## Background

Small packing lines and press shops still stack cartons and load presses by hand. We build automation cells for them and sell from a catalogue. We need a floor-mounted, four-axis palletizing robot arm that keeps its tool level. We expect to sell 600 a year. It is a middle-priced product: cost matters, but so does a quick repair on site.

## Goals

- Carry 12 kg, gripper included, centred on the tool axis; boxes measure up to 400 mm square.
- Reach 1,520 mm from the base axis to the tool axis.
- Swing the full load a quarter turn about the base, at full reach, within 1 s.
- Cover at least 270 degrees about the base and turn the tool through at least one full turn.
- Keep the tool face level in every position.
- Return to a taught point within ±0.1 mm.
- Hold the load when power fails, and keep the joint positions when switched off.
- Catch the loaded arm at full speed at the ends of the base, shoulder and elbow travel.

## Constraints

- Mass of the arm: 100 kg at most, without its control cabinet.
- The bolted foot must fit on a 400 mm square floor plate. A workshop crane sets the arm in place.
- Tool face to ISO 9409-1-63-4-M6.
- Protection IP54; dusty rooms, two shifts a day.
- A separate cabinet holds the drives. It supplies 220 V three-phase to the motors and 24 V to the brakes.
- The gripper needs 6 bar air through an 8 mm tube, 24 V and four signals at the wrist.
- A failed motor lead must be replaceable on site with the arm standing.

# The design

## What the load asks of the joints

The hard case is 12 kg at full reach. I split the reach into 195 mm from base axis to shoulder, 610 mm of upper arm, 590 mm of forearm and 138 mm from wrist pivot to tool axis: 1,533 mm when straight. At the shoulder's limit the upper arm still rises 11.5 degrees, which takes off 610 × (1 - cos 11.5°) = 12 mm and leaves 1,521 mm. A 125 mm wrist would miss the reach by 12 mm.

A levelling linkage carries the moment of the last 138 mm back to the turret. The shoulder therefore sees the load at the wrist pivot, at most 1.19 m away. With estimated link masses, its static torque is 9.81 × (18.8 × 1.19 + 13.3 × 0.71 + 6.5 × 0.6 + 16 × 0.25) ≈ 390 N m. The 18.8 kg is payload plus wrist; the rest are forearm, crank with rods, and upper arm.

## Where the drives go

**1. Each motor sits at its own joint.** The alternative is to drive the elbow from the turret through a push rod. That takes about 8 kg of motor and reducer off the elbow, or 8 × 9.81 × 0.6 = 47 N m off the shoulder. It also adds another crank and rod beside two levelling rods. By the estimate above, the shoulder can carry the 47 N m, so the push rod loses.

**2. Cycloidal reducers drive three joints, a strain wave unit the tool.** The reducers' own bearings carry the links.

| Joint | Needed | Rated / peak |
|---|---|---|
| Base | inertia only, about 60 kg m² | 412 / 1,029 N m |
| Shoulder | 390 N m static | 412 / 1,029 N m |
| Elbow | 18.8 × 9.81 × 0.59 + 20 ≈ 130 N m | 167 / 412 N m |
| Tool | 0.32 kg m² × 60 rad/s² = 19 N m | 22 / 43 N m |

The 20 N m at the elbow is the forearm's and upper rod's own share. The motors are 1.5 kW twice, 750 W and 400 W. At 121:1 the shoulder's 412 N m asks 3.4 N m of a 4.8 N m motor, before losses. Every motor has a brake and an absolute encoder.

**3. The shoulder hangs on one cheek.** A fork would need a second bearing and a wider turret. Instead the upper arm runs beside the cheek, and the forearm returns to the middle plane.

## Keeping the tool level without passing a dead centre

**4. Two parallelograms share a bell crank on the elbow axis.** The lower has 220 mm legs, the upper 192 mm. At both ends of the shoulder's 0 to 122 degree travel, the lower rod stays 29 degrees from its dead centre. The upper one's dead centres lie at -54 and 126 degrees of shoulder minus elbow angle. Buffers on the forearm stop it at -31 and 97.

**5. The rods are 24 × 3 mm steel tube.** At the wrist's buffer, an estimated 2.9 kN across the leg puts 2.9 / sin 29° = 6 kN in the upper rod. Its buckling load is π² × 210,000 × 11,100 / 590² = 66 kN. One end is threaded at 1.5 mm pitch and the other at 2 mm, so a turn of the tube changes the length by 0.5 mm.

**6. Preloaded taper rollers carry the crank and the wrist.** Shims take out play that would tilt the tool.

## A base that must not nod

**7. The base is ductile iron.** The same shape in aluminium would weigh about 38% as much but have only 43% of the stiffness. A 326 mm foot carries four anchors on a 268 mm square. A ribbed floor ties the reducer's pedestal to them. The static overturning moment is about 550 N m. With the arm over one corner, the opposite anchor takes 550 / (√2 × 0.268) = 1.5 kN, ignoring the base's own weight. On the shoulder's forward buffer, 28 kN × 0.116 m = 3.2 kN m can make that 8.6 kN, for which anchors and base reducer have to be checked.

**8. The base motor stands on its axis.** It drives the reducer directly, which leaves no hollow centre for cables. The cables go round the pedestal in two opposed rolling loops. Their 68 mm bend radius is 7.5 times the thickest cable's diameter.

## Cables that can be changed one at a time

**9. Each motor, air and signal lead ends in its own contact block.** The block passes the 20 mm holes and clicks into one of two connectors at the base. Split seals grip the leads at each loop, and a hatch lets a hand into the drum. Air and signals end at ports on the wrist. A battery keeps the encoder counts; capacitors should bridge ten minutes while it is changed.

## Making 600 a year

- **Large links:** sand castings, in A356-T6 except the base. Cores give the hollow arms 6 mm walls, which a die-casting tool could not release. Bores for the cycloidal reducers are milled and honed.
- **Turned pieces:** the turret hub, motor plate, caps and collars are 6061. The stub, rod ends and tool flange are C45; the rod pins are 42CrMo4.
- **Flat pieces:** lids and covers are laser-cut 5052. Gaskets are die-cut EPDM. The drum's liner is PP and its cable shelf acetal.
- **The hub is separate from the turret** because no spindle reaches the motor's seat between cheek and post.
- **Joints at the reducers:** spigots centre, pins clock and friction drives. At the elbow, six M10 screws give 6 × 28 kN × 0.031 m × 0.15 = 780 N m against a 412 N m peak.
- **Bought:** motors, reducers, bearings, seals, buffers, connectors, cables and fasteners.

## Building and servicing it

1. Fit the liner, shelf and reducer in the base.
2. Bolt the hub into the turret, lower both onto the reducer and add the motor.
3. Fit the shoulder drive, upper arm, forearm and elbow drive.
4. Add the stub and crank, then the wrist built on the bench.
5. Set the rods to length in a jig and pin them.
6. Draw in the leads, then close the covers and connector box.
7. Grease, zero the four axes with pins and run in.

An M12 thread on the turret takes the crane's eye bolt, rated at 340 kg upright (DIN 580). It lies over the estimated centre of mass with the shoulder at 64 and the elbow at 0 degrees. Grease nipples and outlets are reached from outside.

## Check against the brief

| Target | Verdict |
|---|---|
| 12 kg | Not shown: the shoulder's static 390 of 412 N m is a thin margin on estimated masses, without cables. The masses must be taken from the model; repeated duty to be tested |
| 1,520 mm reach | Met by calculation: 195 + 598 + 590 + 138 = 1,521 mm within the joint limits. The levelling rods carry about a tenth more than with a 125 mm wrist, the shoulder hardly any |
| Quarter turn in 1 s | Calculated 0.7 s at 175°/s and peak torque; to be tested under repeated duty |
| 270 degrees; one tool turn | Met: 310 degrees; ±360 degrees |
| Level tool | Met by geometry; accuracy depends on the rod jig, to be tested |
| ±0.1 mm | To be tested |
| Hold load, keep positions | Brakes and battery fitted; the shoulder's brake needs at least 390 / 121 = 3.2 N m, and its rating must be confirmed; to be tested |
| End stops | Base: ½ × 60 × 3.05² = 280 J, against an estimated 330 J per buffer, before the motor's own inertia and drive torque, so the catch isn't proven. These, and the energy at shoulder and elbow with gravity, have to be worked out and the buffers sized to suit; all to be tested |
| 100 kg | Missed: about 115 kg, without the cables |
| 400 mm floor plate | Met: 326 mm foot; the connectors reach 157 mm beyond the foot's rear edge |
| Tool face | Met: M6 threads on a 63 mm circle, 40 mm recess, 6 mm pin hole. Screw counterbores interrupt the centring recess but leave eight even lands |
| IP54, two shifts | Open: the motors' IP class must be specified and the reducers' life worked out for the duty; to be tested |
| Cabinet and gripper supplies | Met: 220 V motor cables with 24 V brake cores, an 8 mm air tube and six gripper pins for 24 V and four signals |
| Lead change | Provided for; to be tried |
| Middle price | Not costed |

The mass is my main trade-off: the iron base and the elbow drive buy stiffness and simplicity. A question to the buyer: is 115 kg plus cables acceptable, given that a crane sets the arm in place? If not, at least 15 kg plus the cables' weight must come out of the castings, starting with an aluminium base whose stiffness has to be worked out afresh. Whether that saves enough is open: with walls thickened to match the iron's stiffness, it would still weigh up to 38 / 43 = 88% as much. A lighter base also moves the centre of mass forward, so the arm's pose on the crane must be set anew. Other weak spots:

- The turret lid isn't sealed round the motor, so the tray beneath has drains.
- The 6 kN fault load slightly exceeds the static rating of the two small bearings in a rod eye, about 5.7 kN together. The buffer at the crank's eye can put 3.5 × 192 / (220 × sin 29°) = 6.3 kN in the lower rod. Stronger bearings or softer buffers are needed before release; until then the bearings need checking after such a stop.
- With the forearm folded in, the upper rod's nut passes an elbow dog by only a few millimetres; the casting's tolerance has to be set against that gap.
- Some cast and drilled edges need deburring by hand.

The model below still has the full mass. I can't release it until the question of mass, the rod eyes' bearings and the open sums are settled.

design.py (build123d, millimetres) builds the pieces and their assembly, and ends with product, the parts list, where each made piece names the folder of its shop programs. Its other words: bodies: what moves as one, the first standing still; joins: how the copies of a body hold; joints: a tree, each at 0 in the pose drawn; stops: copies that meet at the end of a range; loops: pins that close a linkage; couples: gears, screws, belts and cables; cables: drawn only; order: each copy with the way it comes from, and how far; show: about six seconds of the product at work; stands: false if it is held, hung or bolted down; mounted: what a wall, door or bench holds; in_place: wound, tied or threaded where it sits; yearly: how many are made in a year; spec: the ratings, loads, sizes and flows of such a product; drives: what moves each axis; tools: tool points with their payload; unit: two parts of one bought reducer or screw. Part 1 of 5:

FILE: design.py
"""Four-axis palletizing arm, 1520 mm reach, 12 kg. The arm reaches toward -x; its horizontal axes run along y."""

from functools import cache
from math import acos, atan, atan2, ceil, cos, degrees, hypot, radians, sin, sqrt, tan
from typing import NamedTuple

from build123d import *


# ---------------------------------------------------------------- axes and pose
SHOULDER_X, SHOULDER_Z = -195, 465
ARM_L, FOREARM_L, WRIST_L = 610, 590, 138
ARM_RISE, FOREARM_RISE = 46.5, 29.5  # above the rear and above the front horizontal
LOWER_LEG, LOWER_LEG_ANGLE = 220, 17.5  # turret post and bell crank, alike so that the rod runs truly parallel to the arm
UPPER_LEG, UPPER_LEG_ANGLE = 192, 96.5  # bell crank and wrist lug, alike so that the flange stands level and not tilted with the forearm
LINK_STOPS = (-31, 97)  # J2 minus J3 where the levelling linkage meets its two buffers; its dead centres lie at -54 and 126
ROD_Y = 110  # middle plane of both rods
DRAFT = 1.2
STOCK = 2.5  # left on the castings for machining

PITCH = {3: 0.5, 4: 0.7, 5: 0.8, 6: 1, 8: 1.25, 10: 1.5, 12: 1.75}
CLEAR = {3: 3.4, 4: 4.5, 5: 5.5, 6: 6.6, 8: 9, 10: 11, 12: 13.5}
HEAD = {3: 5.5, 4: 7, 5: 8.5, 6: 10, 8: 13, 10: 16, 12: 18}  # ISO 4762
KEY_AF = {3: 2.5, 4: 3, 5: 4, 6: 5, 8: 6, 10: 8, 12: 10}
LEAD_IN = 0.5
SEAL_LEAD, SEAL_CONE = 2.5, 20  # length and angle of the cone over which an O-ring or a lip seal goes in
RUN = 0.03  # play of a running face
SLIP = 0.04  # play of a spigot or pin, taken off the shaft
PILOT = 0.02  # play of a spigot that centres a pinion in its reducer
PRESS = 0.03  # a bearing's seat in aluminium, N7


# ---------------------------------------------------------------- bought drives
class Servo(NamedTuple):
    frame: float
    length: float
    corner: float
    flange: float
    spigot: float
    spigot_h: float
    circle: float
    screw: int
    shaft: float
    shaft_l: float
    key: float
    key_l: float
    end_screw: int
    cap: float


LARGE = Servo(130, 158, 12, 14, 110, 6, 145, 8, 22, 40, 6, 25, 6, 42)
MEDIUM = Servo(80, 138, 18, 8, 70, 3, 90, 6, 19, 35, 6, 25, 6, 0)
SMALL = Servo(60, 128, 12, 7, 50, 3, 70, 4, 14, 30, 5, 16, 5, 0)
ENCODER_CAP_D, ENCODER_CAP_EDGE = 104, 16


class Plug(NamedTuple):
    d: float
    length: float
    thread: float
    pitch: float
    engaged: float
    outlet: float


# A power plug and an encoder plug never share a thread, so neither goes on the other's socket
POWER_PLUG, ENCODER_PLUG = Plug(36, 52, 28, 1.5, 9, 32), Plug(36, 52, 23, 1, 9, 32)
SMALL_PLUG, SMALL_ENCODER_PLUG = Plug(21, 26, 17, 1, 6, 17), Plug(15, 23, 12, 1, 6, 16)
PLUG_NOSE, PLUG_GAP = 4, 1.5
LARGE_SOCKETS, ENCODER_SOCKET_IN = [(75, 90), (55, 177)], 13  # power, encoder: from the axis, from the flange
ELBOW_SOCKETS, WRIST_SOCKETS = [(-8, 64), (10, 110)], [(6, 80), (6, 112)]  # power, encoder: across the motor's rear side, from the flange


class Cycloid(NamedTuple):
    nose: float
    nose_h: float
    case: float
    flange: float
    flange_top: float
    seat: float
    length: float
    circle: float
    screw: int
    out_circle: float
    out_screw: int
    dowel: float
    bore: float
    pinion: float
    sleeve: float
    crank: float
    bearing: float
    cord: float
    face_seal: float


SIZE_40 = Cycloid(136, 10, 160, 190, 30, 54, 76, 175, 8, 84, 12, 10, 40, 22, 35, 36, 12, 2.5, 54)
SIZE_20 = Cycloid(104, 8, 124, 145, 25, 45, 65, 135, 6, 62, 10, 8, 32, 18, 30, 27, 9, 2, 44)
CYCLOID_RATIO, CASE_SCREWS, OUT_SCREWS = 121, 16, 6
SQUEEZED = 0.8  # what is left of an O-ring's cord
DIAMOND_LAND, DIAMOND_PLAY, DIAMOND_ANGLE = 0.2, 0.02, 30  # the dowel of a reducer's output: its lands as a share of its diameter, its f7 head, the slope of its flanks
DIAMOND_GRIP, DIAMOND_COLLAR, DIAMOND_SUNK = 0.02, 1, 0.2  # its p6 shank; its collar's height and width, and how far that lies under the face
NOSE_IN = 4  # depth of the recess that centres a link on a carrier
WAVE_RATIO, WAVE_D, WAVE_BODY, WAVE_NOSE, WAVE_L, WAVE_SEAT, WAVE_FLANGE = 80, 80, 62, 54, 38, 14, 7  # strain wave unit, size 17
WAVE_CIRCLE, WAVE_SCREWS, WAVE_OUT_CIRCLE, WAVE_OUT_SCREWS = 72, 12, 38, 8
WAVE_CORD, WAVE_DOWEL, WAVE_DOWEL_R = 1.5, (4, 10), 23
SEAL_W = 7
LARGE_SEAL, SMALL_SEAL = (35, 52), (30, 47)


class Taper(NamedTuple):
    bore: float
    outside: float
    width: float
    cup: float
    race: tuple
    ribs: tuple


class Circlip(NamedTuple):
    groove: float
    t: float
    band: float
    eye: float


WRIST_BEARING = Taper(25, 47, 15, 11.5, (18.7, 22), (15, 17.5))  # 32005
CRANK_BEARING = Taper(35, 62, 18, 14, (25, 29), (20.5, 23.5))  # 32007
TAPER_BORE, TAPER_D, TAPER_W = WRIST_BEARING[:3]
NILOS_T = 0.3  # the steel seal of a taper roller bearing
ROD_BEARING = (15, 32, 9)  # 6002
ROD_CLIP, PIVOT_CLIP, CRANK_CLIP = Circlip(33.7, 1.2, 2.6, 2.3), Circlip(49.5, 1.75, 3.6, 2.9), Circlip(65, 3, 4.8, 3.3)  # DIN 472, 32, 47 and 62 mm
BUSH, SMALL_BUSH, BUSH_L, SEAL_SQUEEZE = 30, 20, 8, 0.6  # harness seals and cable bushes, by their holes
FRAME_L, FRAME_W, FRAME_T, FRAME_SCREWS = 64, 40, 6, [(-25, 0), (25, 0)]  # the frame that clamps a harness seal
ARM_CABLES, TURRET_CABLES = (7.4, (8, 6, 6, 6, 6, 6)), (6, (9, 6, 9, 6))  # the two bundles: their circle's radius, the cables' diameters
ELBOW_LEADS, WRIST_LEADS, EARTH_CORE = (1, 5), (0, 2, 3, 4), 3  # the earth core lies in the middle of the arm's bundle
BUFFER_D, BUFFER_STUD, J1_BUFFER_L, J2_BUFFER_L = 32, 8, 50, 25  # squeezed to 45% at 28 kN, they take 330 and 165 J
# The loaded forearm brings 20 J at full speed. The elbow's buffers take that in 12.5 at 4.5 kN, the eye's in 16 at 3.5 kN, the lug's in 17 at 2.9 kN
J3_BUFFER_D, J3_BUFFER_L, EYE_BUFFER_L, LUG_BUFFER_L = 25, 25, 32, 50
ZERO_PIN = 6
SHIM_T = 1  # a bearing's shim, chosen at assembly
BOLT_WASHER, ELBOW_WASHER = (13, 24, 2.5), (10.5, 20, 2)  # ISO 7089 M12 and M10

# ---------------------------------------------------------------- base
FOOT, FOOT_T, FOOT_CORNER, FOOT_PARTING, RELIEF_W, RELIEF_H = 326, 23, 4, 17, 62, 7
ANCHOR, ANCHOR_D, ANCHOR_PAD_D, ANCHOR_PAD_Z, PAD_BEVEL = 134, 18, 42, 28, 1
ANCHOR_MOUTH, ANCHOR_MOUTH_ANGLE = 20, 140  # a long drill's point breaks the edges of the anchor holes
FLOOR_DOWEL = (-116, 116)  # in the front anchors' ribs
DRUM_R, DRUM_TOP, DRUM_WALL = 161, 186, 5.5
PEDESTAL_R, SUMP_R, SUMP_Z = 97, 74, 91
BASE_FLOOR, FLOOR_T, FLOOR_RIBS, FLOOR_RIB_T, PEDESTAL_FOOT = 20, 6, 12, 12, 8  # the ribbed floor carries the pedestal's tilting moment to the foot
FLOOR_RING_T = 13  # the ring under the pedestal; the ribs feed it from the anchors' risers
FOOT_POCKET, FOOT_RIM, ANCHOR_RIB = 17, 5.5, 34
HATCH_Y, HATCH_Z, HATCH_SIZE, HATCH_OPENING, HATCH_SCREW = 165, 79, (124, 118), (96, 90), (55, 52)  # hand hole in the drum's far side
LANE_R, LINER_R, LINER_T, LINER_TOP = 125, 152, 1.5, 175  # the lane of the two cable loops and the lining of its outer wall
SHELF_R, SHELF_ANGLES, SHELF_T, SHELF_POST_L, SHELF_POSTS = (99, 150), (-36, 70), 5, 130, ((107, 142), (-30, 60))  # the posts' radii and angles
NECK_HALF, NECK_X, NECK_TOP, NECK_BLEND = 75, 213, 148, 24
J1_STOP_R, J1_STOP_Z, J1_STOP_SPLAY, J1_BLOCK_X = 202.5, 174, 11.5, 187
J1_ZERO_ANGLE, J1_ZERO_Z = 45, 180
GREASE_PIPE_D, GREASE_PIPE_L, GREASE_PIPE_ANGLE = 13, 73, 50
BOX_HALF, BOX_REAR, BOX_WALL, BOX_CORNER, RIM_BOSS = 160, 285, 4, 6, 7
BOX_MID, BOX_H = (FOOT_PARTING + NECK_TOP) / 2, NECK_TOP - FOOT_PARTING
BOX_SCREW = (61, 42)
PLATE_T, GASKET_T, GASKET_GAP, GASKET_SPACER_D = 3, 2.5, 2, 8
FLANGE_SEAL_T, FLANGE_SEAL_GAP = 1.5, 1.2  # under each connector
SOCKET_Y, SOCKET_CUT, SOCKET_HOLES, SOCKET_FLANGE, SOCKET_IN = 26, (35, 86), (32, 103), (43, 113), 22  # industrial connector, size 16 B
HARNESS_Z = 58
BLOCK_SIZE, BLOCK_PITCH, BLOCKS_AT = (12, 12, 18), 13, 21.5  # each lead's own contact block, which passes a 20 mm hole
CODE_PIN, CODE_PIN_AT, SOCKET_WELL = (4, 12), (13, 37), 14
BOARD_SIZE, BOARD_HOLES, BOARD_T, BOARD_AT, BOARD_SPACER_H = (60, 52), (52, 44), 1.6, (-92, 0), 6
BATTERY_SIZE, BATTERY_CASE, BATTERY_LID_T, BATTERY_AT = (30, 52, 15), (44, 72, 19), 3, (104, 0)
BATTERY_HOLES, BATTERY_LID_HOLES, BATTERY_LEAD_HOLE = 86, 62, 12
EARTH_STUDS, BOX_EARTH_AT = [(-58, -44), (62, 42)], (61, 0)

# ---------------------------------------------------------------- turret
J1_OUT_Z, J1_MOTOR_Z = 180, 226
HUB_D, HUB_PLAY, HUB_FLANGE_D, HUB_CIRCLE, HUB_SEAT_Z, HUB_RING_TOP = 172, 0.12, 212, 192, 186, 202
HUB_DOWEL_SIZE = (8, 20)
DISC_R, SKIRT_Z, DISC_TOP, RING_R, RING_WALL, RING_TOP, LID_T = 183, 174, 211, 155, 6, 276, 4
TRAY_FLOOR, TRAY_PAD, DECK_Z, DECK_EDGE, LID_BOSS_R = 198, 210, 274, -68, 5.5
CHEEK_R, CHEEK_NEAR, CHEEK_FAR, CHEEK_REAR = 104, -30, 70, -105
HOOD_R, HOOD_NEAR, HOOD_END, HOOD_SLANT, HOOD_WALL = 113, -73, 105, 34, 11
RIB_HALF, MOTOR_PAD_D, MOTOR_PAD_DRAFT, J2_MOTOR_Y = 12, 168, 5, -40
OUTLET_X, OUTLET_FAR, OUTLET_Z, OUTLET_AT = -163, 142, (206, 290), (-116, 246)
POST_Y, POST_FOOT, LUG_R = (68, 88), (-45, 75), 28
J1_DOG_R, J1_DOG_HALF, J1_DOG_Z, J1_FAN_Z, J1_FAN_HALF = 217, 19, (162, 210), 193, 66  # a fan over the buffers ties the dog to the skirt
GATE_X, GATE_HALF, GATE_Z = -199, 7, 161
J2_STOP_R, J2_STOP_Y, J2_STOP_ANGLE, J2_STOP_SPLAY, J2_BLOCK, J2_WEB = (116, 132), 87, -14, 14.5, (102, 125, 144), 40  # the forward buffer, then the rear one
LIFT_R, LIFT_Y, LIFT_PAD = 116, 12, 32  # seat for an M12 eye bolt, over the centre of mass with J2 at 64 and J3 at 0 degrees
ARM_BUNDLE_HOLE, TURRET_BUNDLE_HOLE, LID_BUSH_AT = (123, 60), (123, 18), (123, 23)  # radius, angle
LID_R, LID_CORNER, LID_SCREW_ANGLES, GUN_R = 157, 12, (-110, -66, -22, 22, 60, 104), 9

# ---------------------------------------------------------------- upper arm: x from the shoulder to the elbow
ARM_SEAT_Y, ARM_NEAR, ARM_PARTING, ROOT_FLANGE_Y, HEAD_FLANGE_Y, ARM_FAR = 73, 75, 84, 87, 91, 165
OUT_Y = ARM_SEAT_Y + NOSE_IN  # output faces of the shoulder and elbow reducers
ARM_ROOT_R, ARM_TIP_R, ARM_HEAD_R, ARM_WALL, ARM_EDGE = 64, 42, 62, 6, 8
ARM_CROWN = (60, 160, 400, 500)  # where the far face rises from the root and falls to the head
ARM_ROOT_Y, ARM_HEAD_Y, ARM_PAD_D, ARM_FLOOR_Y = 152, 145, 116, 96
ROOT_FLANGE_R, HEAD_FLANGE_R, FLANGE_DRAFT = 97, 76, 3
J2_DOG, J2_DOG_R, J2_DOG_Y = 155.5, 128, 100  # the forward dog's face
J2_REAR_MEET, J2_REAR_DOG_R, J2_REAR_DOG_Y, J2_REAR_TOE = -0.5, 147, 97, 172  # the rear dog meets its buffer flat at this J2, 6 degrees or 13.8 before the arm could reach the post
J3_DOGS, J3_DOG_R = (-3.5, 151), 122  # the faces that meet the elbow's buffers
NUT_RELIEF_FROM, NUT_RELIEF_ANGLE, NUT_RELIEF_SLOPE = 96, -25, 15  # the outer dog's tip falls away under the upper rod's nut, however its corners stand
J2_ZERO = (112, 145)  # radius, angle; it meets the turret's hole with the arm upright
COVER_T, COVER_CIRCLE, ROOT_OPENING, HEAD_OPENING, STUB_CIRCLE = 4, 98, 70, 85, 98
COVER_GASKET_T, COVER_GAP = 1, 0.8
ARM_EXIT_R, ARM_EXIT_ANGLE, ARM_EXIT_Y = 64, 105, 118
GREASE_OUTLET_ANGLES, WEEP_ANGLE = (240, 300), 190
ARM_FRONT_HOLES = [(111, 105), (522, 125)]
FEED_RIB = (11, 16)  # half its width at the outer face, and its depth from there
ZERO_PIN_R = 93

# ---------------------------------------------------------------- forearm: the wrist lies toward -x
FOREARM_ROWS = [(-8, -62, 81), (-90, -53, 77), (-210, -42, 70), (-320, -34, 62), (-420, -31, 55), (-500, -31, 48), (-550, -31, 41), (-590, -30, 30)]  # x, underside, back
FOREARM_HALF, FOREARM_TIP_HALF, FOREARM_EDGE, FOREARM_WALL = 42, 27.5, 4, 6
BOSS_R, BOSS_NEAR, BOSS_FAR, TIP_R, TIP_HALF, BOSS_BLEND = 82, -43, 70, 32, 29, 20
PANEL_DEEP, PANEL_ARC, PANEL_LOW, PANEL_RIM, PANEL_END = 4, 94, 3, 9, -535
SLOTS = [((-186, 31), (-131, 33), 31, ((-131, 33), 19)), ((-505, 22), (-467, 24), 16, ((-519, 22), 11))]  # ends, width, and the round eye at one end
SLOT_HOLES = [(-202, 50), (-153, 54), (-202, 11), (-153, 11), (-493, 34), (-455, 37), (-493, 9), (-455, 9)]
TIP_HOLE, CLIP_BOSS_X = (-548, -12), -445
FIXTURE_HOLE = (-126, 24)
FOREARM_ENTRIES = [(-280, 37, -8), (-448, 33, -4)]  # pads for the harness
J3_MOTOR_Y, MOTOR_PLATE_D, MOTOR_PLATE_T, MOTOR_PLATE_CIRCLE, MOTOR_PLATE_BUSH = -28, 146, 8, 128, 56
BULKHEAD_Y, CABLE_ROOM_R, CABLE_WAY, BEAM_ROOM_END = (0, 7), 66, (-46, 36), -55
GUARD_R, GUARD_RING = (33, 42), (78, 1.5)  # a collar round the input gear, sealed on the motor plate, keeps cables and water from it
WEEP_D, ROOM_WEEPS, TIP_WEEP = 4, (-75, -25), (-527, -20)
J3_STOP_R, J3_STOP_Y, J3_STOP_ANGLE, J3_STOP_SPLAY, J3_BLOCK = 110, 82, 188.7, 14, (97, 123)
LUG_STOP_Y, REST_T, REST_RIB = 57, 16, 10
ZERO_LUG_Y, ZERO_LUG_R = (45, 66), 9

# ---------------------------------------------------------------- bell crank, on the far side of the elbow
STUB_FLANGE_T, CRANK_NEAR, CRANK_FAR = 7, 154, 182
CRANK_CLIP_Y, CRANK_HUB_FAR = CRANK_NEAR + CRANK_BEARING.width, CRANK_NEAR + 2 * CRANK_BEARING.width + CRANK_CLIP.t
CRANK_HUB_R, CRANK_LEG_T, CRANK_LEG_R = 43, 26, (36, 19)
CRANK_BOSS_R, RETAINER_D, RETAINER_T, RETAINER_CIRCLE = 26, 78, 6, 19

# ---------------------------------------------------------------- rods
ROD_D, ROD_WALL, ROD_START, ROD_THREAD_L = 24, 3, 41, 60
ROD_PITCHES = (1.5, 2)  # one turn of a rod between its ends sets its length by 0.5
EYE_D, EYE_W, SHANK_D, SHANK_END, EYE_FLAT = 52, 24, 32, 66, 31
NUT_AF, NUT_L = 36, 28
LUG_GAP = 1
PIN_D, PIN_FLANGE_D, PIN_FLANGE_T, PIN_CIRCLE, PIN_RECESS_D = 20, 40, 5, 31, 42
LONG_PIN, SHORT_PIN = 44, 19  # length in the lug
COLLAR_D, COLLAR_L = 30, 16
LUG_NEAR_SIDE, LUG_FAR_SIDE = ROD_Y - EYE_W / 2 - LUG_GAP, ROD_Y + EYE_W / 2 + LUG_GAP
POST_LUG_Y, WRIST_LUG_Y = 66, 37.5

# ---------------------------------------------------------------- wrist: origin on the pivot, drawn level
WRIST_R, WRIST_SLAB, WRIST_DISC, CUP_R, J4_MOTOR_Z = 72, -35, -39, 62, -18
J4_OUT_Z, FLANGE_Z, FLANGE_D, FLANGE_T = -68, -83, 80, 17
FLANGE_CIRCLE, FLANGE_PILOT, FLANGE_BORE = 63, (40, 6), 20  # ISO 9409-1-63-4-M6: the 6 H7 pin hole lies 45 degrees from the threads, and a tool centres in the 40 H7 recess
J4_ZERO, J4_ZERO_PIN = (WAVE_CIRCLE / 2, 30), 4  # radius, angle: between two case screws
PIVOT_R, YOKE_HALF, YOKE_FRONT, PIVOT_END, CAP_T, CAP_CIRCLE, CAP_SPIGOT = 35, 32, -55, 79, 6, 59, 9
PIVOT_SHAFT_L, PIVOT_SEAL_Y, SHAFT_SET_ANGLE = 148, 38, 105
GUSSET_Y, GUSSET_FRONT, GUSSET_KNEE, GUSSET_REAR, GUSSET_DRAFT = (33.5, 50), -193, 22, 12, 1
GUSSET_RIB_X, GUSSET_RIB_T, GUSSET_RIB_Y, GUSSET_RIB_BLEND, GUSSET_RIB_FLARE = -15, 9, (55, 84), 4, 10  # the rod pulls beside the gusset, so a rib rises behind it from the pivot's boss to the lug
EAR_AT, EAR_T, EAR_TURN = (19, 69, 69), 8, 20  # the gusset's ear for the harness, turned so that the loop leaves away from the upper rod
YOKE_BOSSES, YOKE_BOSS_Z, YOKE_BOSS_Y, PIVOT_BLEND = (-100, -60), -16, 78, 10
AIR_PORT, SIGNAL_PORT, CUP_DRAIN = (-54, 61), (-74, 61), (44, 24)


# ---------------------------------------------------------------- places
def polar(r, angle, centre=(0, 0)):
    return centre[0] + r * cos(radians(angle)), centre[1] + r * sin(radians(angle))


def circle_of(count, d, start=None):
    """Evenly spaced points; by default they straddle the x axis."""
    return [polar(d / 2, (180 / count if start is None else start) + 360 * k / count) for k in range(count)]


def corners(x, y):
    return [(x, y), (-x, y), (-x, -y), (x, -y)]


def facing(point, out):
    """A place whose z axis points out of a face."""
    out = Vector(out).normalized()
    across = Vector(0, 1, 0) if abs(out.X) > 0.999 else Vector(1, 0, 0)
    return Plane(origin=point, x_dir=across - out * across.dot(out), z_dir=out).location


def near(y, at=(0, 0)):
    """On a face that looks toward -y; its x and y are the piece's x and z."""
    return facing((at[0], y, at[1]), (0, -1, 0))


def far(y, at=(0, 0)):
    return facing((at[0], y, at[1]), (0, 1, 0))


def top(z, at=(0, 0)):
    return facing((*at, z), (0, 0, 1))


def under(z, at=(0, 0)):
    return facing((*at, z), (0, 0, -1))


def link(at, angle):
    return Pos(at[0], 0, at[1]) * Rot(0, -angle, 0)


SHOULDER = (SHOULDER_X, SHOULDER_Z)
ELBOW = polar(ARM_L, ARM_RISE, SHOULDER)
PIVOT = polar(-FOREARM_L, -FOREARM_RISE, ELBOW)
POST_PIN, CRANK_PIN = polar(LOWER_LEG, LOWER_LEG_ANGLE, SHOULDER), polar(LOWER_LEG, LOWER_LEG_ANGLE, ELBOW)
UPPER_PIN, WRIST_PIN = polar(UPPER_LEG, UPPER_LEG_ANGLE, ELBOW), polar(UPPER_LEG, UPPER_LEG_ANGLE, PIVOT)
ARM, FOREARM, WRIST, CRANK = link(SHOULDER, ARM_RISE), link(ELBOW, -FOREARM_RISE), link(PIVOT, 0), link(ELBOW, 0)
ARM_HEAD, FOREARM_TIP, J4, WRIST_LUG = (ARM_L, 0), (-FOREARM_L, 0), (-WRIST_L, 0), polar(UPPER_LEG, UPPER_LEG_ANGLE)
FLIP = Rot(180, 0, 0)


# ---------------------------------------------------------------- features
class Holes(NamedTuple):
    """Like holes in one face. kind: drill, ream or tap; sink: a counterbore (d, depth); cone: a countersink's diameter."""
    at: Location
    points: list
    d: float
    depth: float
    kind: str = "drill"
    through: bool = False
    sink: tuple = None
    cone: float = 0
    fine: float = 0

    @property
    def pitch(self):
        return self.fine or PITCH[self.d]

    @property
    def drill_depth(self):
        return self.depth + (0 if self.through else {"drill": 0, "ream": 1, "tap": 3 * self.pitch if self.kind == "tap" else 0}[self.kind])

    def places(self, down=None):
        """Where the screws' heads bear."""
        return [self.at * Pos(*p, -(down if down is not None else self.sink[1] if self.sink else 0)) for p in self.points]


class Seat(NamedTuple):
    """A stepped bore: (diameter, depth from the face), each step with a lead-in; sealed: the steps that take an O-ring or a lip seal."""
    at: Location
    steps: list
    sealed: tuple = ()

    def lead(self, k):
        """The width and the length of a step's lead-in."""
        if k not in self.sealed:
            return LEAD_IN, LEAD_IN
        length = SEAL_LEAD if self.steps[k][0] > LARGE_SEAL[1] else SEAL_LEAD / 2
        return length * tan(radians(SEAL_CONE)), length

    def profile(self):
        """(radius, depth) points from the mouth to the floor."""
        starts = [0, *[depth for _, depth in self.steps]]
        return [p for k, (d, depth) in enumerate(self.steps) for p in ((d / 2 + self.lead(k)[0], starts[k]), (d / 2, starts[k] + self.lead(k)[1]), (d / 2, depth))]


class Stop(NamedTuple):
    """A cast block with a buffer on each side. at: on the joint's axis, level with the buffers, its x toward the block; radii: of the two buffers."""
    at: Location
    radii: tuple
    splay: float
    length: float
    d: float = BUFFER_D

    def sides(self):
        return [(self.at * Rot(0, 0, side * self.splay), side, r) for side, r in zip((1, -1), self.radii)]

    def holes(self):
        return [stud_hole(at * facing((r, -side * self.length / 2, 0), (0, side, 0))) for at, side, r in self.sides()]

    def half(self, x):
        """Half the block's width, as cast."""
        return (x * sin(radians(self.splay)) - self.length / 2 + STOCK + 1) / cos(radians(self.splay))

    def seats(self):
        """The cuts that face the block for its buffers: their place on its top, both ends, width and depth."""
        return [(at * Pos(r, side * (10 - self.length / 2), self.d / 2), (-22, 0), (22, 0), 20, self.d + 1) for at, side, r in self.sides()]


def stud_hole(at):
    """The thread for a buffer."""
    return Holes(at, [(0, 0)], BUFFER_STUD, BUFFER_STUD + 1.5, "tap")


def turned(profile, at=Location(), mode=Mode.ADD):
    """Revolves (radius, height) points about the z axis of a place; a third number rounds that corner."""
    with BuildSketch(mode=Mode.PRIVATE) as section:
        Polygon(*[p[:2] for p in profile], align=None)
        for p in profile:
            if len(p) == 3:
                fillet(section.vertices().sort_by_distance(p[:2])[0], p[2])
    plane = Plane(at)
    revolve(at * Plane.XZ.location * section.sketch.face(), Axis(plane.origin, plane.z_dir), mode=mode)


def drilled(*groups):
    for h in groups:
        r, mouth = h.d / 2, 1 if h.sink else 0.01
        profile = [(0, mouth), (h.sink[0] / 2, mouth), (h.sink[0] / 2, -h.sink[1]), (r, -h.sink[1])] if h.sink else [(0, 0), (h.cone / 2, 0), (r, r - h.cone / 2)] if h.cone else [(0, 2), (r, 2)]
        end = h.depth + (0.5 if h.through else 0)
        profile += [(r, -end)]
        if h.drill_depth > h.depth:
            core = r - (h.pitch / 2 if h.kind == "tap" else 0.1)
            profile += [(core, -end), (core, -h.drill_depth)]
        with BuildPart(mode=Mode.PRIVATE) as hole:
            turned(profile + [(0, profile[-1][1])])
        add([place * hole.part for place in h.places(0)], mode=Mode.SUBTRACT)


def bored(*seats):
    for seat in seats:
        turned([(0, 0), *[(r, -depth) for r, depth in seat.profile()], (0, -seat.steps[-1][1])], seat.at, Mode.SUBTRACT)


def outline(*points):
    """A polygon; a third number rounds that corner."""
    with BuildSketch(mode=Mode.PRIVATE) as shape:
        Polygon(*[p[:2] for p in points], align=None)
        for p in points:
            if len(p) == 3:
                fillet(shape.vertices().sort_by_distance(p[:2])[0], p[2])
    return shape.sketch


def oblong(x0, x1, y0, y1, r=0):
    return outline(*[(*p, r) if r else p for p in ((x0, y0), (x1, y0), (x1, y1), (x0, y1))])


def disc(r, at=(0, 0)):
    return Pos(*at) * Sketch([Face(Wire.make_circle(r))])


def belt(a, ra, b, rb):
    """Two circles and their outer tangents."""
    way, spread = degrees(atan2(b[1] - a[1], b[0] - a[0])), degrees(acos((ra - rb) / hypot(b[0] - a[0], b[1] - a[1])))
    with BuildSketch(mode=Mode.PRIVATE) as shape:
        with BuildLine():
            ThreePointArc(polar(ra, way + spread, a), polar(ra, way + 180, a), polar(ra, way - spread, a))
            Line(polar(ra, way - spread, a), polar(rb, way - spread, b))
            ThreePointArc(polar(rb, way - spread, b), polar(rb, way, b), polar(rb, way + spread, b))
            Line(polar(rb, way + spread, b), polar(ra, way + spread, a))
        make_face()
    return shape.sketch


def sector(r0, r1, first, last):
    """Part of a ring, between two angles."""
    return (disc(r1) - disc(r0)) & outline((0, 0), *[polar(2 * r1, angle) for angle in (first, (first + last) / 2, last)])


def blended(r, *shapes):
    """The shapes as one outline, with its corners rounded."""
    with BuildSketch(mode=Mode.PRIVATE) as shape:
        for s in shapes:
            add(s)
        wire = shape.sketch.face().outer_wire()
        ways = lambda v: [e.tangent_at(0 if (e @ 0 - Vector(v)).length < 1e-4 else 1) for e in wire.edges() if e.distance_to(v) < 1e-4]
        fillet([v for v in shape.vertices() if len(w := ways(v)) == 2 and w[0].cross(w[1]).length > 0.1], r)
    return shape.sketch


def pulled(shape, at, up, down=0, mode=Mode.ADD, draft=DRAFT):
    """Extrudes an outline from a parting plane to both sides, with draft."""
    face = shape.face() if shape.face().normal_at().Z > 0 else -shape.face()
    halves = [Solid.extrude_taper(face, (0, 0, h), draft) if draft else Solid.extrude(face, (0, 0, h)) for h in (up, down) if h]
    if down:
        halves[-1] = halves[-1].mirror(Plane.XY)
    add(at * (halves[0].fuse(halves[1]) if len(halves) == 2 else halves[0]), mode=mode)


def across(shape, y0, y1, parting=0, mode=Mode.ADD, draft=DRAFT):
    """An outline in x and z, from y0 to y1, widest at the parting or at the end nearer to it."""
    y = min(max(parting, y0), y1)
    pulled(shape, near(y), y - y0, y1 - y, mode, draft)


def upright(shape, z0, z1, parting=0, mode=Mode.ADD, draft=DRAFT):
    z = min(max(parting, z0), z1)
    pulled(shape, top(z), z1 - z, z - z0, mode, draft)


def lean(height):
    return height * tan(radians(DRAFT))


def faced(stop):
    for at, a, b, width, depth in stop.seats():
        pulled(belt(a, width / 2, b, width / 2), at * Pos(0, 0, -depth), depth + 1, mode=Mode.SUBTRACT, draft=0)


def frame_outline(grow=0):
    reach = (FRAME_L - FRAME_W) / 2
    return belt((-reach, 0), FRAME_W / 2 + grow, (reach, 0), FRAME_W / 2 + grow)


def entry(at, wall, blind=False):
    """The hole for a harness seal, and the threads for its frame."""
    return Holes(at, [(0, 0)], BUSH, wall, through=True), Holes(at, FRAME_SCREWS, 4, 8 if blind else wall, "tap", not blind)


def radial(centre, y, r, angle):
    """On a barrel about a horizontal axis."""
    (x, z), (u, w) = polar(r, angle, centre), polar(1, angle)
    return facing((x, y, z), (u, 0, w))


def on_drum(r, angle, z):
    """On a barrel about the base's axis."""
    return facing((*polar(r, angle), z), (*polar(1, angle), 0))


def j1_zero_hole(r, wall):
    return Holes(on_drum(r, J1_ZERO_ANGLE, J1_ZERO_Z), [(0, 0)], ZERO_PIN, wall, "ream", True)


def case_holes(at, size, depth):
    return Holes(at, circle_of(CASE_SCREWS, size.circle), size.screw, depth, "tap")


def motor_holes(at, size, depth, through=False):
    return Holes(at, circle_of(4, size.circle), size.screw, depth, "tap", through)


def collar_seat(hole):
    """The hole, counterbored for a diamond pin's collar."""
    return hole._replace(sink=(hole.d + 2 * DIAMOND_COLLAR + 0.5, DIAMOND_COLLAR + DIAMOND_SUNK))


def carrier_dowel(at, size):
    return Holes(at, [(size.out_circle / 2, 0)], size.dowel, size.dowel + 1, "ream")


def carrier_seat(at, size):
    """The recess that centres a link on a carrier, and the one for the O-ring that keeps the grease in."""
    return Seat(at, [(size.nose, NOSE_IN), (size.face_seal, NOSE_IN + SQUEEZED * size.cord)])


def pin_seat(at, recess, length):
    """A rod pin's recess and bore, and the threads for its flange."""
    return Seat(at, [(PIN_RECESS_D, recess), (PIN_D, recess + length)]), Holes(at * Pos(0, 0, -recess), circle_of(3, PIN_CIRCLE, 180), 4, 9, "tap")


# ================================================================ base
J1_SEAT_Z = J1_OUT_Z - SIZE_40.seat
J1_SEAT = Seat(top(J1_SEAT_Z), [(SIZE_40.case, SIZE_40.length - SIZE_40.seat + 1)], (0,))
J1_CASE_HOLES = case_holes(top(J1_SEAT_Z), SIZE_40, 18)
J1_STOP = Stop(top(J1_STOP_Z), (J1_STOP_R, J1_STOP_R), J1_STOP_SPLAY, J1_BUFFER_L)
DRUM_ZERO_HOLE = j1_zero_hole(DRUM_R - lean(J1_ZERO_Z - FOOT_T), DRUM_WALL + 1)
ANCHOR_HOLES = Holes(top(ANCHOR_PAD_Z), corners(ANCHOR, ANCHOR), ANCHOR_D, ANCHOR_PAD_Z, through=True)
FLOOR_DOWELS = Holes(under(0), [(FLOOR_DOWEL[0], side * FLOOR_DOWEL[1]) for side in (1, -1)], 10, 12, "ream")
NECK = facing((NECK_X, 0, BOX_MID), (1, 0, 0))
NECK_WINDOW = (48, 21, 125)  # half width, sill, head
NECK_HOLES = Holes(NECK, corners(*BOX_SCREW), 8, 12, "tap")
NECK_EARTH_HOLE = Holes(NECK, [BOX_EARTH_AT], 5, 11, "tap")
FLOOR_UNDER = BASE_FLOOR - FLOOR_T
FLOOR_DRAINS = Holes(under(FLOOR_UNDER), circle_of(4, 2 * LANE_R, 0), CLEAR[8], FLOOR_T, through=True)
POST_POINTS = [polar(r, angle) for r in SHELF_POSTS[0] for angle in SHELF_POSTS[1]]
FLOOR_THREADS = Holes(under(FLOOR_UNDER), [(x, -y) for x, y in POST_POINTS], 5, FLOOR_T, "tap", True)  # for the shelf's posts
J1_DRAIN_Z = SUMP_Z + 6
J1_DRAIN = Holes(on_drum(PEDESTAL_R, GREASE_PIPE_ANGLE, J1_DRAIN_Z), [(0, 0)], 10, PEDESTAL_R - SUMP_R + 1, "tap", True, fine=1)
J1_DRAIN_PORT = Holes(on_drum(DRUM_R - lean(J1_DRAIN_Z - FOOT_T), GREASE_PIPE_ANGLE, J1_DRAIN_Z), [(0, 0)], GREASE_PIPE_D + 1, DRUM_WALL + 1, through=True)
HATCH_SEAT = far(HATCH_Y, (0, HATCH_Z))
HATCH_SEAT_HOLES = Holes(HATCH_SEAT, corners(*HATCH_SCREW), 5, 10, "tap")


def centred(width, length, r):
    return oblong(-width / 2, width / 2, -length / 2, length / 2, r)


def floor_pockets():
    """The pockets between the floor's ribs and those beside the anchors."""
    step, rim = 360 / FLOOR_RIBS, FOOT / 2 - FOOT_RIM
    ribs = [Rot(0, 0, side * step / 2) * oblong(0, DRUM_R, -FLOOR_RIB_T / 2, FLOOR_RIB_T / 2) for side in (1, -1)]
    between = blended(4, sector(PEDESTAL_R - PEDESTAL_FOOT + FLOOR_RING_T, DRUM_R - 8, -step / 2, step / 2) - ribs)
    corner = oblong(0, rim, 0, rim) - disc(DRUM_R - 1) - Rot(0, 0, 45) * oblong(0, FOOT, -ANCHOR_RIB / 2, ANCHOR_RIB / 2)
    beside = [Rot(0, 0, turn) * pocket for pocket in [blended(4, face) for face in corner.faces()] for turn in range(0, 360, 90)]
    return [*[(Rot(0, 0, step * k) * between, FLOOR_UNDER) for k in range(FLOOR_RIBS)], *[(pocket, FOOT_POCKET) for pocket in beside]]


def base_body(stock=0):
    with BuildPart() as body:
        foot = centred(FOOT, FOOT, FOOT_CORNER)
        upright(foot, -stock, FOOT_T, FOOT_PARTING)
        upright(oblong(FOOT / 2 - 8, NECK_X - 1, -BOX_HALF, BOX_HALF, 2), FOOT_PARTING, FOOT_T)  # apron up to the box
        turned([(0, FOOT_T), (DRUM_R, FOOT_T), (DRUM_R - lean(DRUM_TOP - FOOT_T), DRUM_TOP), (0, DRUM_TOP)])
        for at in corners(ANCHOR, ANCHOR):
            r = ANCHOR_PAD_D / 2 - 0.5  # a cast bevel runs on through the stock, so that the spot face leaves no square edge
            turned([(0, FOOT_T), (ANCHOR_PAD_D / 2, FOOT_T), (r, ANCHOR_PAD_Z - PAD_BEVEL), (r - PAD_BEVEL - stock, ANCHOR_PAD_Z + stock), (0, ANCHOR_PAD_Z + stock)], top(0, at))
        upright(oblong(DRUM_R - 30, NECK_X + 2 * STOCK, -NECK_HALF, NECK_HALF), FOOT_PARTING, NECK_TOP)
        upright(blended(NECK_BLEND, disc(DRUM_R - 0.5), oblong(0, NECK_X - 10, 0.5 - NECK_HALF, NECK_HALF - 0.5)) & oblong(DRUM_R - 45, NECK_X - 20, -DRUM_R, DRUM_R), FOOT_T, NECK_TOP - 0.5)
        front, rear, half = J1_BLOCK_X, NECK_X + 2 * STOCK - lean(NECK_TOP - FOOT_PARTING), J1_STOP.half
        upright(outline((front, -half(front), 2), (rear, -half(rear)), (rear, half(rear)), (front, half(front), 2)), NECK_TOP, DRUM_TOP)  # block for the buffers
        upright(oblong(DRUM_R - 10, front + 3, 1 - half(front), half(front) - 1), NECK_TOP, SKIRT_Z - 4)  # its web, under the turret's skirt
        x = HATCH_SIZE[0] / 2 + 2
        flank = [(x, DRUM_R - 30), (x, HATCH_Y - PAD_BEVEL), (x - PAD_BEVEL - 2 * STOCK, HATCH_Y + 2 * STOCK)]
        upright(outline(*flank, *[(-x, y) for x, y in flank[::-1]]), FOOT_PARTING, HATCH_Z + HATCH_SIZE[1] / 2 + 1)  # pad for the hatch, bevelled likewise
        if not stock:
            for face in (NECK, HATCH_SEAT):
                split(bisect_by=Plane(face), keep=Keep.BOTTOM)
        inner, foot, roof = PEDESTAL_R - DRUM_WALL, PEDESTAL_R - PEDESTAL_FOOT, SUMP_Z - DRUM_WALL
        turned([(0, -stock), (foot + 1, -stock), (foot, BASE_FLOOR + 4, 10), (inner, 3 * BASE_FLOOR, 20), (inner, roof), (0, roof)], mode=Mode.SUBTRACT)  # hollow of the pedestal
        with BuildPart(mode=Mode.PRIVATE) as relief:  # round the sump, but for the boss of its drain
            turned([(SUMP_R + DRUM_WALL, roof), (inner, roof), (inner, J1_DRAIN_Z + 1, 5), (SUMP_R + DRUM_WALL, J1_DRAIN_Z + 1, 5)])
            upright(Rot(0, 0, GREASE_PIPE_ANGLE) * oblong(0, PEDESTAL_R, -12, 12), roof, J1_SEAT_Z, mode=Mode.SUBTRACT, draft=0)
        add(relief.part, mode=Mode.SUBTRACT)
        for pocket, depth in floor_pockets():
            upright(pocket, -stock, depth, -stock, Mode.SUBTRACT, 3)
        for turn in range(0, 360, 90):
            with Locations(Rot(0, 0, turn)):
                upright(oblong(DRUM_R - 20, FOOT / 2 + 5, -RELIEF_W / 2, RELIEF_W / 2), -stock, RELIEF_H, -stock, Mode.SUBTRACT, 5)
    return body.part


def base_room(stock=0):
    """The cored inside: the ring for the cable loops, the grease sump and the passage through the neck."""
    inner, seat, step = DRUM_R - DRUM_WALL, J1_SEAT_Z + stock, J1_SEAT_Z - J1_SEAT.steps[0][1] + stock
    with BuildPart() as room:
        turned([(0, SUMP_Z), (SUMP_R, SUMP_Z, 4), (SUMP_R, step), (SIZE_40.case / 2 - STOCK, step), (SIZE_40.case / 2 - STOCK, seat), (PEDESTAL_R, seat), (PEDESTAL_R, BASE_FLOOR, 4),
                (inner, BASE_FLOOR, 3), (inner - lean(DRUM_TOP - FOOT_T), DRUM_TOP), (0, DRUM_TOP)])
        half, sill, head = NECK_WINDOW
        pulled(oblong(-half, half, sill + 3 - BOX_MID, head - BOX_MID, 8), NECK, 2 * STOCK + 1, 20, draft=0)
        side, low, high = NECK_HALF - 8, sill + 2 - BOX_MID, NECK_TOP - 10 - BOX_MID
        passage = outline((-side, low, 6), (side, low, 6), (side, high, 30), (-side, high, 30))  # arched under the buffers' block
        pulled(passage, NECK * Pos(0, 0, -22), 0, NECK_X - 22 - inner + 25, draft=0)
        pulled(passage - [oblong(x - 9, x + 9, y - 9, y + 9, 4) for x, y in (*NECK_HOLES.points, BOX_EARTH_AT)], NECK * Pos(0, 0, -10), 0, 12, draft=0)  # bosses for the box's screws
        pulled(centred(*HATCH_OPENING, 15), HATCH_SEAT, 2 * STOCK + 1, HATCH_Y - inner + 15, draft=0)
    return room.part


def make_base():
    with BuildPart() as base:
        add(base_body())
        add(base_room(), mode=Mode.SUBTRACT)
        bored(J1_SEAT)
        faced(J1_STOP)
        drilled(J1_CASE_HOLES, *J1_STOP.holes(), ANCHOR_HOLES, FLOOR_DOWELS, NECK_HOLES, NECK_EARTH_HOLE, FLOOR_DRAINS, FLOOR_THREADS, J1_DRAIN, J1_DRAIN_PORT, DRUM_ZERO_HOLE, HATCH_SEAT_HOLES)
        for at in ANCHOR_HOLES.places():
            turned([(0, 0), (ANCHOR_MOUTH / 2, 0), (0, -ANCHOR_MOUTH / 2 / tan(radians(ANCHOR_MOUTH_ANGLE / 2)))], at, Mode.SUBTRACT)
    return base.part


HATCH_HOLES = Holes(top(COVER_T), HATCH_SEAT_HOLES.points, CLEAR[5], COVER_T, through=True)


def make_hatch():
    with BuildPart() as hatch:
        with BuildSketch():
            RectangleRounded(*HATCH_SIZE, 8)
        extrude(amount=COVER_T)
        drilled(HATCH_HOLES)
    return hatch.part


def make_hatch_gasket():
    with BuildPart() as gasket:
        with BuildSketch():
            RectangleRounded(*HATCH_SIZE, 8)
            RectangleRounded(*HATCH_OPENING, 15, mode=Mode.SUBTRACT)
            with Locations(*HATCH_HOLES.points):
                Circle(CLEAR[5] / 2, mode=Mode.SUBTRACT)
        extrude(amount=COVER_GASKET_T)
    return gasket.part


LINER_GAP, LINER_KEY = 1, GREASE_PIPE_D / 2 + 0.3  # degrees between its ends, over the neck; half the height of the pipe's window
LINER_WINDOWS = [(-32, 32, BASE_FLOOR, NECK_TOP - 6), (71, 109, HATCH_Z - HATCH_OPENING[1] / 2, HATCH_Z + HATCH_OPENING[1] / 2), (GREASE_PIPE_ANGLE - 2.7, GREASE_PIPE_ANGLE + 2.7, J1_DRAIN_Z - LINER_KEY, J1_DRAIN_Z + LINER_KEY)]  # angles and heights: neck, hatch, and the grease pipe, which keys the liner


def make_drum_liner():
    with BuildPart() as liner:
        turned([(LINER_R - LINER_T, BASE_FLOOR), (LINER_R, BASE_FLOOR), (LINER_R, LINER_TOP), (LINER_R - LINER_T, LINER_TOP)])
        for first, last, low, high in (*LINER_WINDOWS, (-LINER_GAP / 2, LINER_GAP / 2, BASE_FLOOR, LINER_TOP)):
            upright(sector(LANE_R, DRUM_R, first, last), low, high, mode=Mode.SUBTRACT, draft=0)
    return liner.part


SHELF_HOLES = Holes(top(SHELF_T), POST_POINTS, CLEAR[5], SHELF_T, through=True, cone=11.2)


def make_cable_shelf():
    with BuildPart() as shelf:
        with BuildSketch():
            add(blended(6, sector(*SHELF_R, *SHELF_ANGLES)))
        extrude(amount=SHELF_T)
        drilled(SHELF_HOLES)
    return shelf.part


# ================================================================ connector box: z from the neck to the rear
BOX_DEEP, BOX_STAND, BOX_PARTING, BOX_FLOOR, BOX_PAD, BOX_EDGE = BOX_REAR - NECK_X, 2, 6.5, 7, 10, 4
RIM_X, RIM_Y = BOX_HALF - 8, BOX_H / 2 - 8
RIM_POINTS = [*corners(RIM_X, RIM_Y), *corners(RIM_X / 2, RIM_Y), (0, RIM_Y), (0, -RIM_Y), (RIM_X, 0), (-RIM_X, 0)]
BOX_RIM_HOLES = Holes(top(BOX_DEEP), RIM_POINTS, 5, 10, "tap")
BOX_HOLES = Holes(top(BOX_PAD), corners(*BOX_SCREW), CLEAR[8], BOX_PAD, through=True)
BOX_EARTH_HOLE = Holes(top(BOX_PAD), [BOX_EARTH_AT], CLEAR[5], BOX_PAD, through=True)
BOX_ENTRIES = [entry(top(BOX_FLOOR, (side * SOCKET_Y, HARNESS_Z - BOX_MID)) * Rot(0, 0, 90), BOX_FLOOR) for side in (-1, 1)]  # the turret's bundle, the arm's


def box_opening():
    inside = oblong(BOX_WALL - BOX_HALF, BOX_HALF - BOX_WALL, BOX_WALL - BOX_H / 2, BOX_H / 2 - BOX_WALL)
    r = RIM_BOSS
    return blended(3, inside - [disc(r, p) for p in RIM_POINTS] - [oblong(x - r * (abs(x) < RIM_X or x < 0), x + r * (abs(x) < RIM_X or x > 0), y - r * (y <= 0), y + r * (y >= 0)) for x, y in RIM_POINTS])


def box_body(stock=0):
    with BuildPart() as body:
        flare = lean(BOX_DEEP + BOX_STAND - BOX_PARTING)
        upright(oblong(-BOX_HALF - flare, BOX_HALF + flare, -BOX_H / 2 - flare, BOX_H / 2 + flare, BOX_CORNER + flare), BOX_STAND, BOX_DEEP + stock, BOX_PARTING)
        fillet(body.edges().group_by(Axis.Z)[0], BOX_EDGE)
        upright(oblong(3 - NECK_HALF, NECK_HALF - 3, 4 - BOX_H / 2, BOX_H / 2 - 4, 4), -stock, BOX_STAND, BOX_STAND, draft=5)  # pad on the neck
        upright(box_opening(), BOX_FLOOR, BOX_DEEP + STOCK, BOX_DEEP + STOCK, Mode.SUBTRACT)
        for at in (*BOX_HOLES.points, BOX_EARTH_AT):
            upright(disc(8, at), BOX_FLOOR, BOX_PAD + stock, draft=5)
    return body.part


def make_connector_box():
    with BuildPart() as box:
        add(box_body())
        drilled(BOX_RIM_HOLES, BOX_HOLES, BOX_EARTH_HOLE, *BOX_ENTRIES[0], *BOX_ENTRIES[1])
    return box.part

PLATE = NECK * Pos(0, 0, BOX_DEEP + GASKET_GAP)
SOCKETS = [(side * SOCKET_Y, 0) for side in (-1, 1)]
PLATE_RIM_HOLES = Holes(top(PLATE_T), RIM_POINTS, CLEAR[5], PLATE_T, through=True)
# Pressed-in studs fill these holes, so that no thread leads water through the plate
PLATE_SOCKET_HOLES = Holes(top(PLATE_T), [(x + u, v) for x, _ in SOCKETS for u, v in corners(SOCKET_HOLES[0] / 2, SOCKET_HOLES[1] / 2)], 4, PLATE_T, "ream", True)
PLATE_BOARD_HOLES = Holes(top(PLATE_T), [(BOARD_AT[0] + u, v) for u, v in corners(BOARD_HOLES[0] / 2, BOARD_HOLES[1] / 2)], 3, PLATE_T, "ream", True)
PLATE_BATTERY_HOLES = Holes(top(PLATE_T), [(BATTERY_AT[0], side * BATTERY_HOLES / 2) for side in (1, -1)], 4, PLATE_T, "ream", True)
PLATE_EARTH_HOLES = Holes(top(PLATE_T), EARTH_STUDS, 5, PLATE_T, "ream", True)
PLATE_LEAD_HOLE = Holes(top(PLATE_T), [BATTERY_AT], BATTERY_LEAD_HOLE, PLATE_T, through=True)  # under the battery case


def make_connector_plate():
    with BuildPart() as plate:
        with BuildSketch():
            RectangleRounded(2 * BOX_HALF, BOX_H, BOX_CORNER)
            with Locations(*SOCKETS):
                RectangleRounded(*SOCKET_CUT, 2, mode=Mode.SUBTRACT)
        extrude(amount=PLATE_T)
        drilled(PLATE_RIM_HOLES, PLATE_SOCKET_HOLES, PLATE_BOARD_HOLES, PLATE_BATTERY_HOLES, PLATE_EARTH_HOLES, PLATE_LEAD_HOLE)
    return plate.part


def make_box_gasket():
    with BuildPart() as gasket:
        with BuildSketch():
            RectangleRounded(2 * BOX_HALF, BOX_H, BOX_CORNER)
            add(box_opening(), mode=Mode.SUBTRACT)
            with Locations(*RIM_POINTS):
                Circle(GASKET_SPACER_D / 2, mode=Mode.SUBTRACT)
        extrude(amount=GASKET_T)
    return gasket.part


def make_battery_board():
    with BuildPart() as board:
        with BuildSketch():
            Rectangle(*BOARD_SIZE)
            with GridLocations(*BOARD_HOLES, 2, 2):
                Circle(1.6, mode=Mode.SUBTRACT)
        extrude(amount=BOARD_T)
    return board.part


# ================================================================ turret
J2_SEAT_Y = OUT_Y - SIZE_40.seat
J2_SEAT = Seat(far(CHEEK_FAR, SHOULDER), [(SIZE_40.flange + 2, CHEEK_FAR - J2_SEAT_Y), (SIZE_40.case, CHEEK_FAR - OUT_Y + SIZE_40.length + 1)], (1,))
J2_SUMP_R, J2_SUMP_Y = 65, -20
J2_MOTOR_SEAT = Seat(near(J2_MOTOR_Y, SHOULDER), [(LARGE.spigot, LARGE.spigot_h + 1), (LARGE_SEAL[1], LARGE.spigot_h + 1 + SEAL_W), (44, J2_SUMP_Y - J2_MOTOR_Y)], (1,))
J2_CASE_HOLES = case_holes(far(J2_SEAT_Y, SHOULDER), SIZE_40, 18)
J2_MOTOR_HOLES = motor_holes(J2_MOTOR_SEAT.at, LARGE, 18)
J2_STOP = Stop(link(SHOULDER, J2_STOP_ANGLE) * far(J2_STOP_Y), J2_STOP_R, J2_STOP_SPLAY, J2_BUFFER_L)
CHEEK_ZERO = polar(J2_ZERO[0], J2_ZERO[1] + 90, SHOULDER)
CHEEK_ZERO_HOLE = Holes(far(CHEEK_FAR, CHEEK_ZERO), [(0, 0)], ZERO_PIN, 10, "ream")
SKIRT_ZERO_HOLE = j1_zero_hole(DISC_R, 8)
LIFT_HOLE = Holes(top(SHOULDER_Z + LIFT_R - lean(LIFT_Y), (SHOULDER_X, LIFT_Y)), [(0, 0)], 12, 21, "tap")
POST_SEAT, POST_PIN_HOLES = pin_seat(near(POST_LUG_Y, POST_PIN), LUG_NEAR_SIDE - SHORT_PIN - POST_LUG_Y, SHORT_PIN)
HUB_SEAT = Seat(under(HUB_SEAT_Z), [(HUB_D, HUB_RING_TOP - HUB_SEAT_Z)])
HUB_SEAT_HOLES = Holes(HUB_SEAT.at, circle_of(8, HUB_CIRCLE), 8, HUB_RING_TOP - HUB_SEAT_Z, "tap", True)
TURRET_DOWEL = Holes(HUB_SEAT.at, [(HUB_CIRCLE / 2, 0)], HUB_DOWEL_SIZE[0], HUB_DOWEL_SIZE[1] / 2 + 1, "ream")
TRAY_UNDER = HUB_SEAT_Z + 4
TRAY_PADS = [top(TRAY_PAD, polar(r, a)) * Rot(0, 0, a + 90) for r, a in (TURRET_BUNDLE_HOLE, ARM_BUNDLE_HOLE)]
TRAY_ENTRIES = [entry(at * Pos(0, 0, TRAY_UNDER - TRAY_PAD) * FLIP, TRAY_PAD - TRAY_UNDER) for at in TRAY_PADS]
TRAY_DRAINS = Holes(under(TRAY_UNDER), [polar(ARM_BUNDLE_HOLE[0], angle) for angle in (25, 180)], 6.6, TRAY_FLOOR - TRAY_UNDER, through=True)
OUTLET_ENTRY = entry(far(OUTLET_FAR, OUTLET_AT), 7)
LID_POINTS = [polar(RING_R - LID_BOSS_R, a) for a in LID_SCREW_ANGLES]
RING_HOLES = Holes(top(RING_TOP), LID_POINTS, 4, 9, "tap")
J2_NIPPLE = radial(SHOULDER, -10, CHEEK_R - 0.2, -22.5)
J2_GREASE = [Holes(J2_NIPPLE, [(0, 0)], 8, 8, "tap", fine=1), Holes(J2_NIPPLE, [(0, 0)], 5, CHEEK_R - J2_SUMP_R, through=True)]


def slant(r, z):
    """The point at height z on the slanted front's tangent to a circle about the shoulder."""
    x0, z0 = polar(r, 180 + HOOD_SLANT, SHOULDER)
    return x0 + (z0 - z) * tan(radians(HOOD_SLANT)), z


def cheek_outline():
    low, rear = DISC_TOP - 3, -degrees(acos((CHEEK_REAR - SHOULDER_X) / CHEEK_R))
    with BuildSketch(mode=Mode.PRIVATE) as cheek:
        with BuildLine():
            arc = ThreePointArc(*[polar(CHEEK_R, a, SHOULDER) for a in (rear, 90, 180 + HOOD_SLANT)])
            Polyline(arc @ 1, slant(CHEEK_R, low), (CHEEK_REAR, low), arc @ 0)
        make_face()
    return cheek.sketch


def hood_outline(r, rear):
    """A circle about the shoulder with its slanted tangent, cut off at the hood's end."""
    low = DISC_TOP - 3
    with BuildSketch(mode=Mode.PRIVATE) as hood:
        with BuildLine():
            arc = ThreePointArc(*[polar(r, a, SHOULDER) for a in (HOOD_END, 180, 180 + HOOD_SLANT)])
            Polyline(arc @ 1, slant(r, low), (rear, low), (rear, (arc @ 0).Y), arc @ 0)
        make_face()
    return hood.sketch
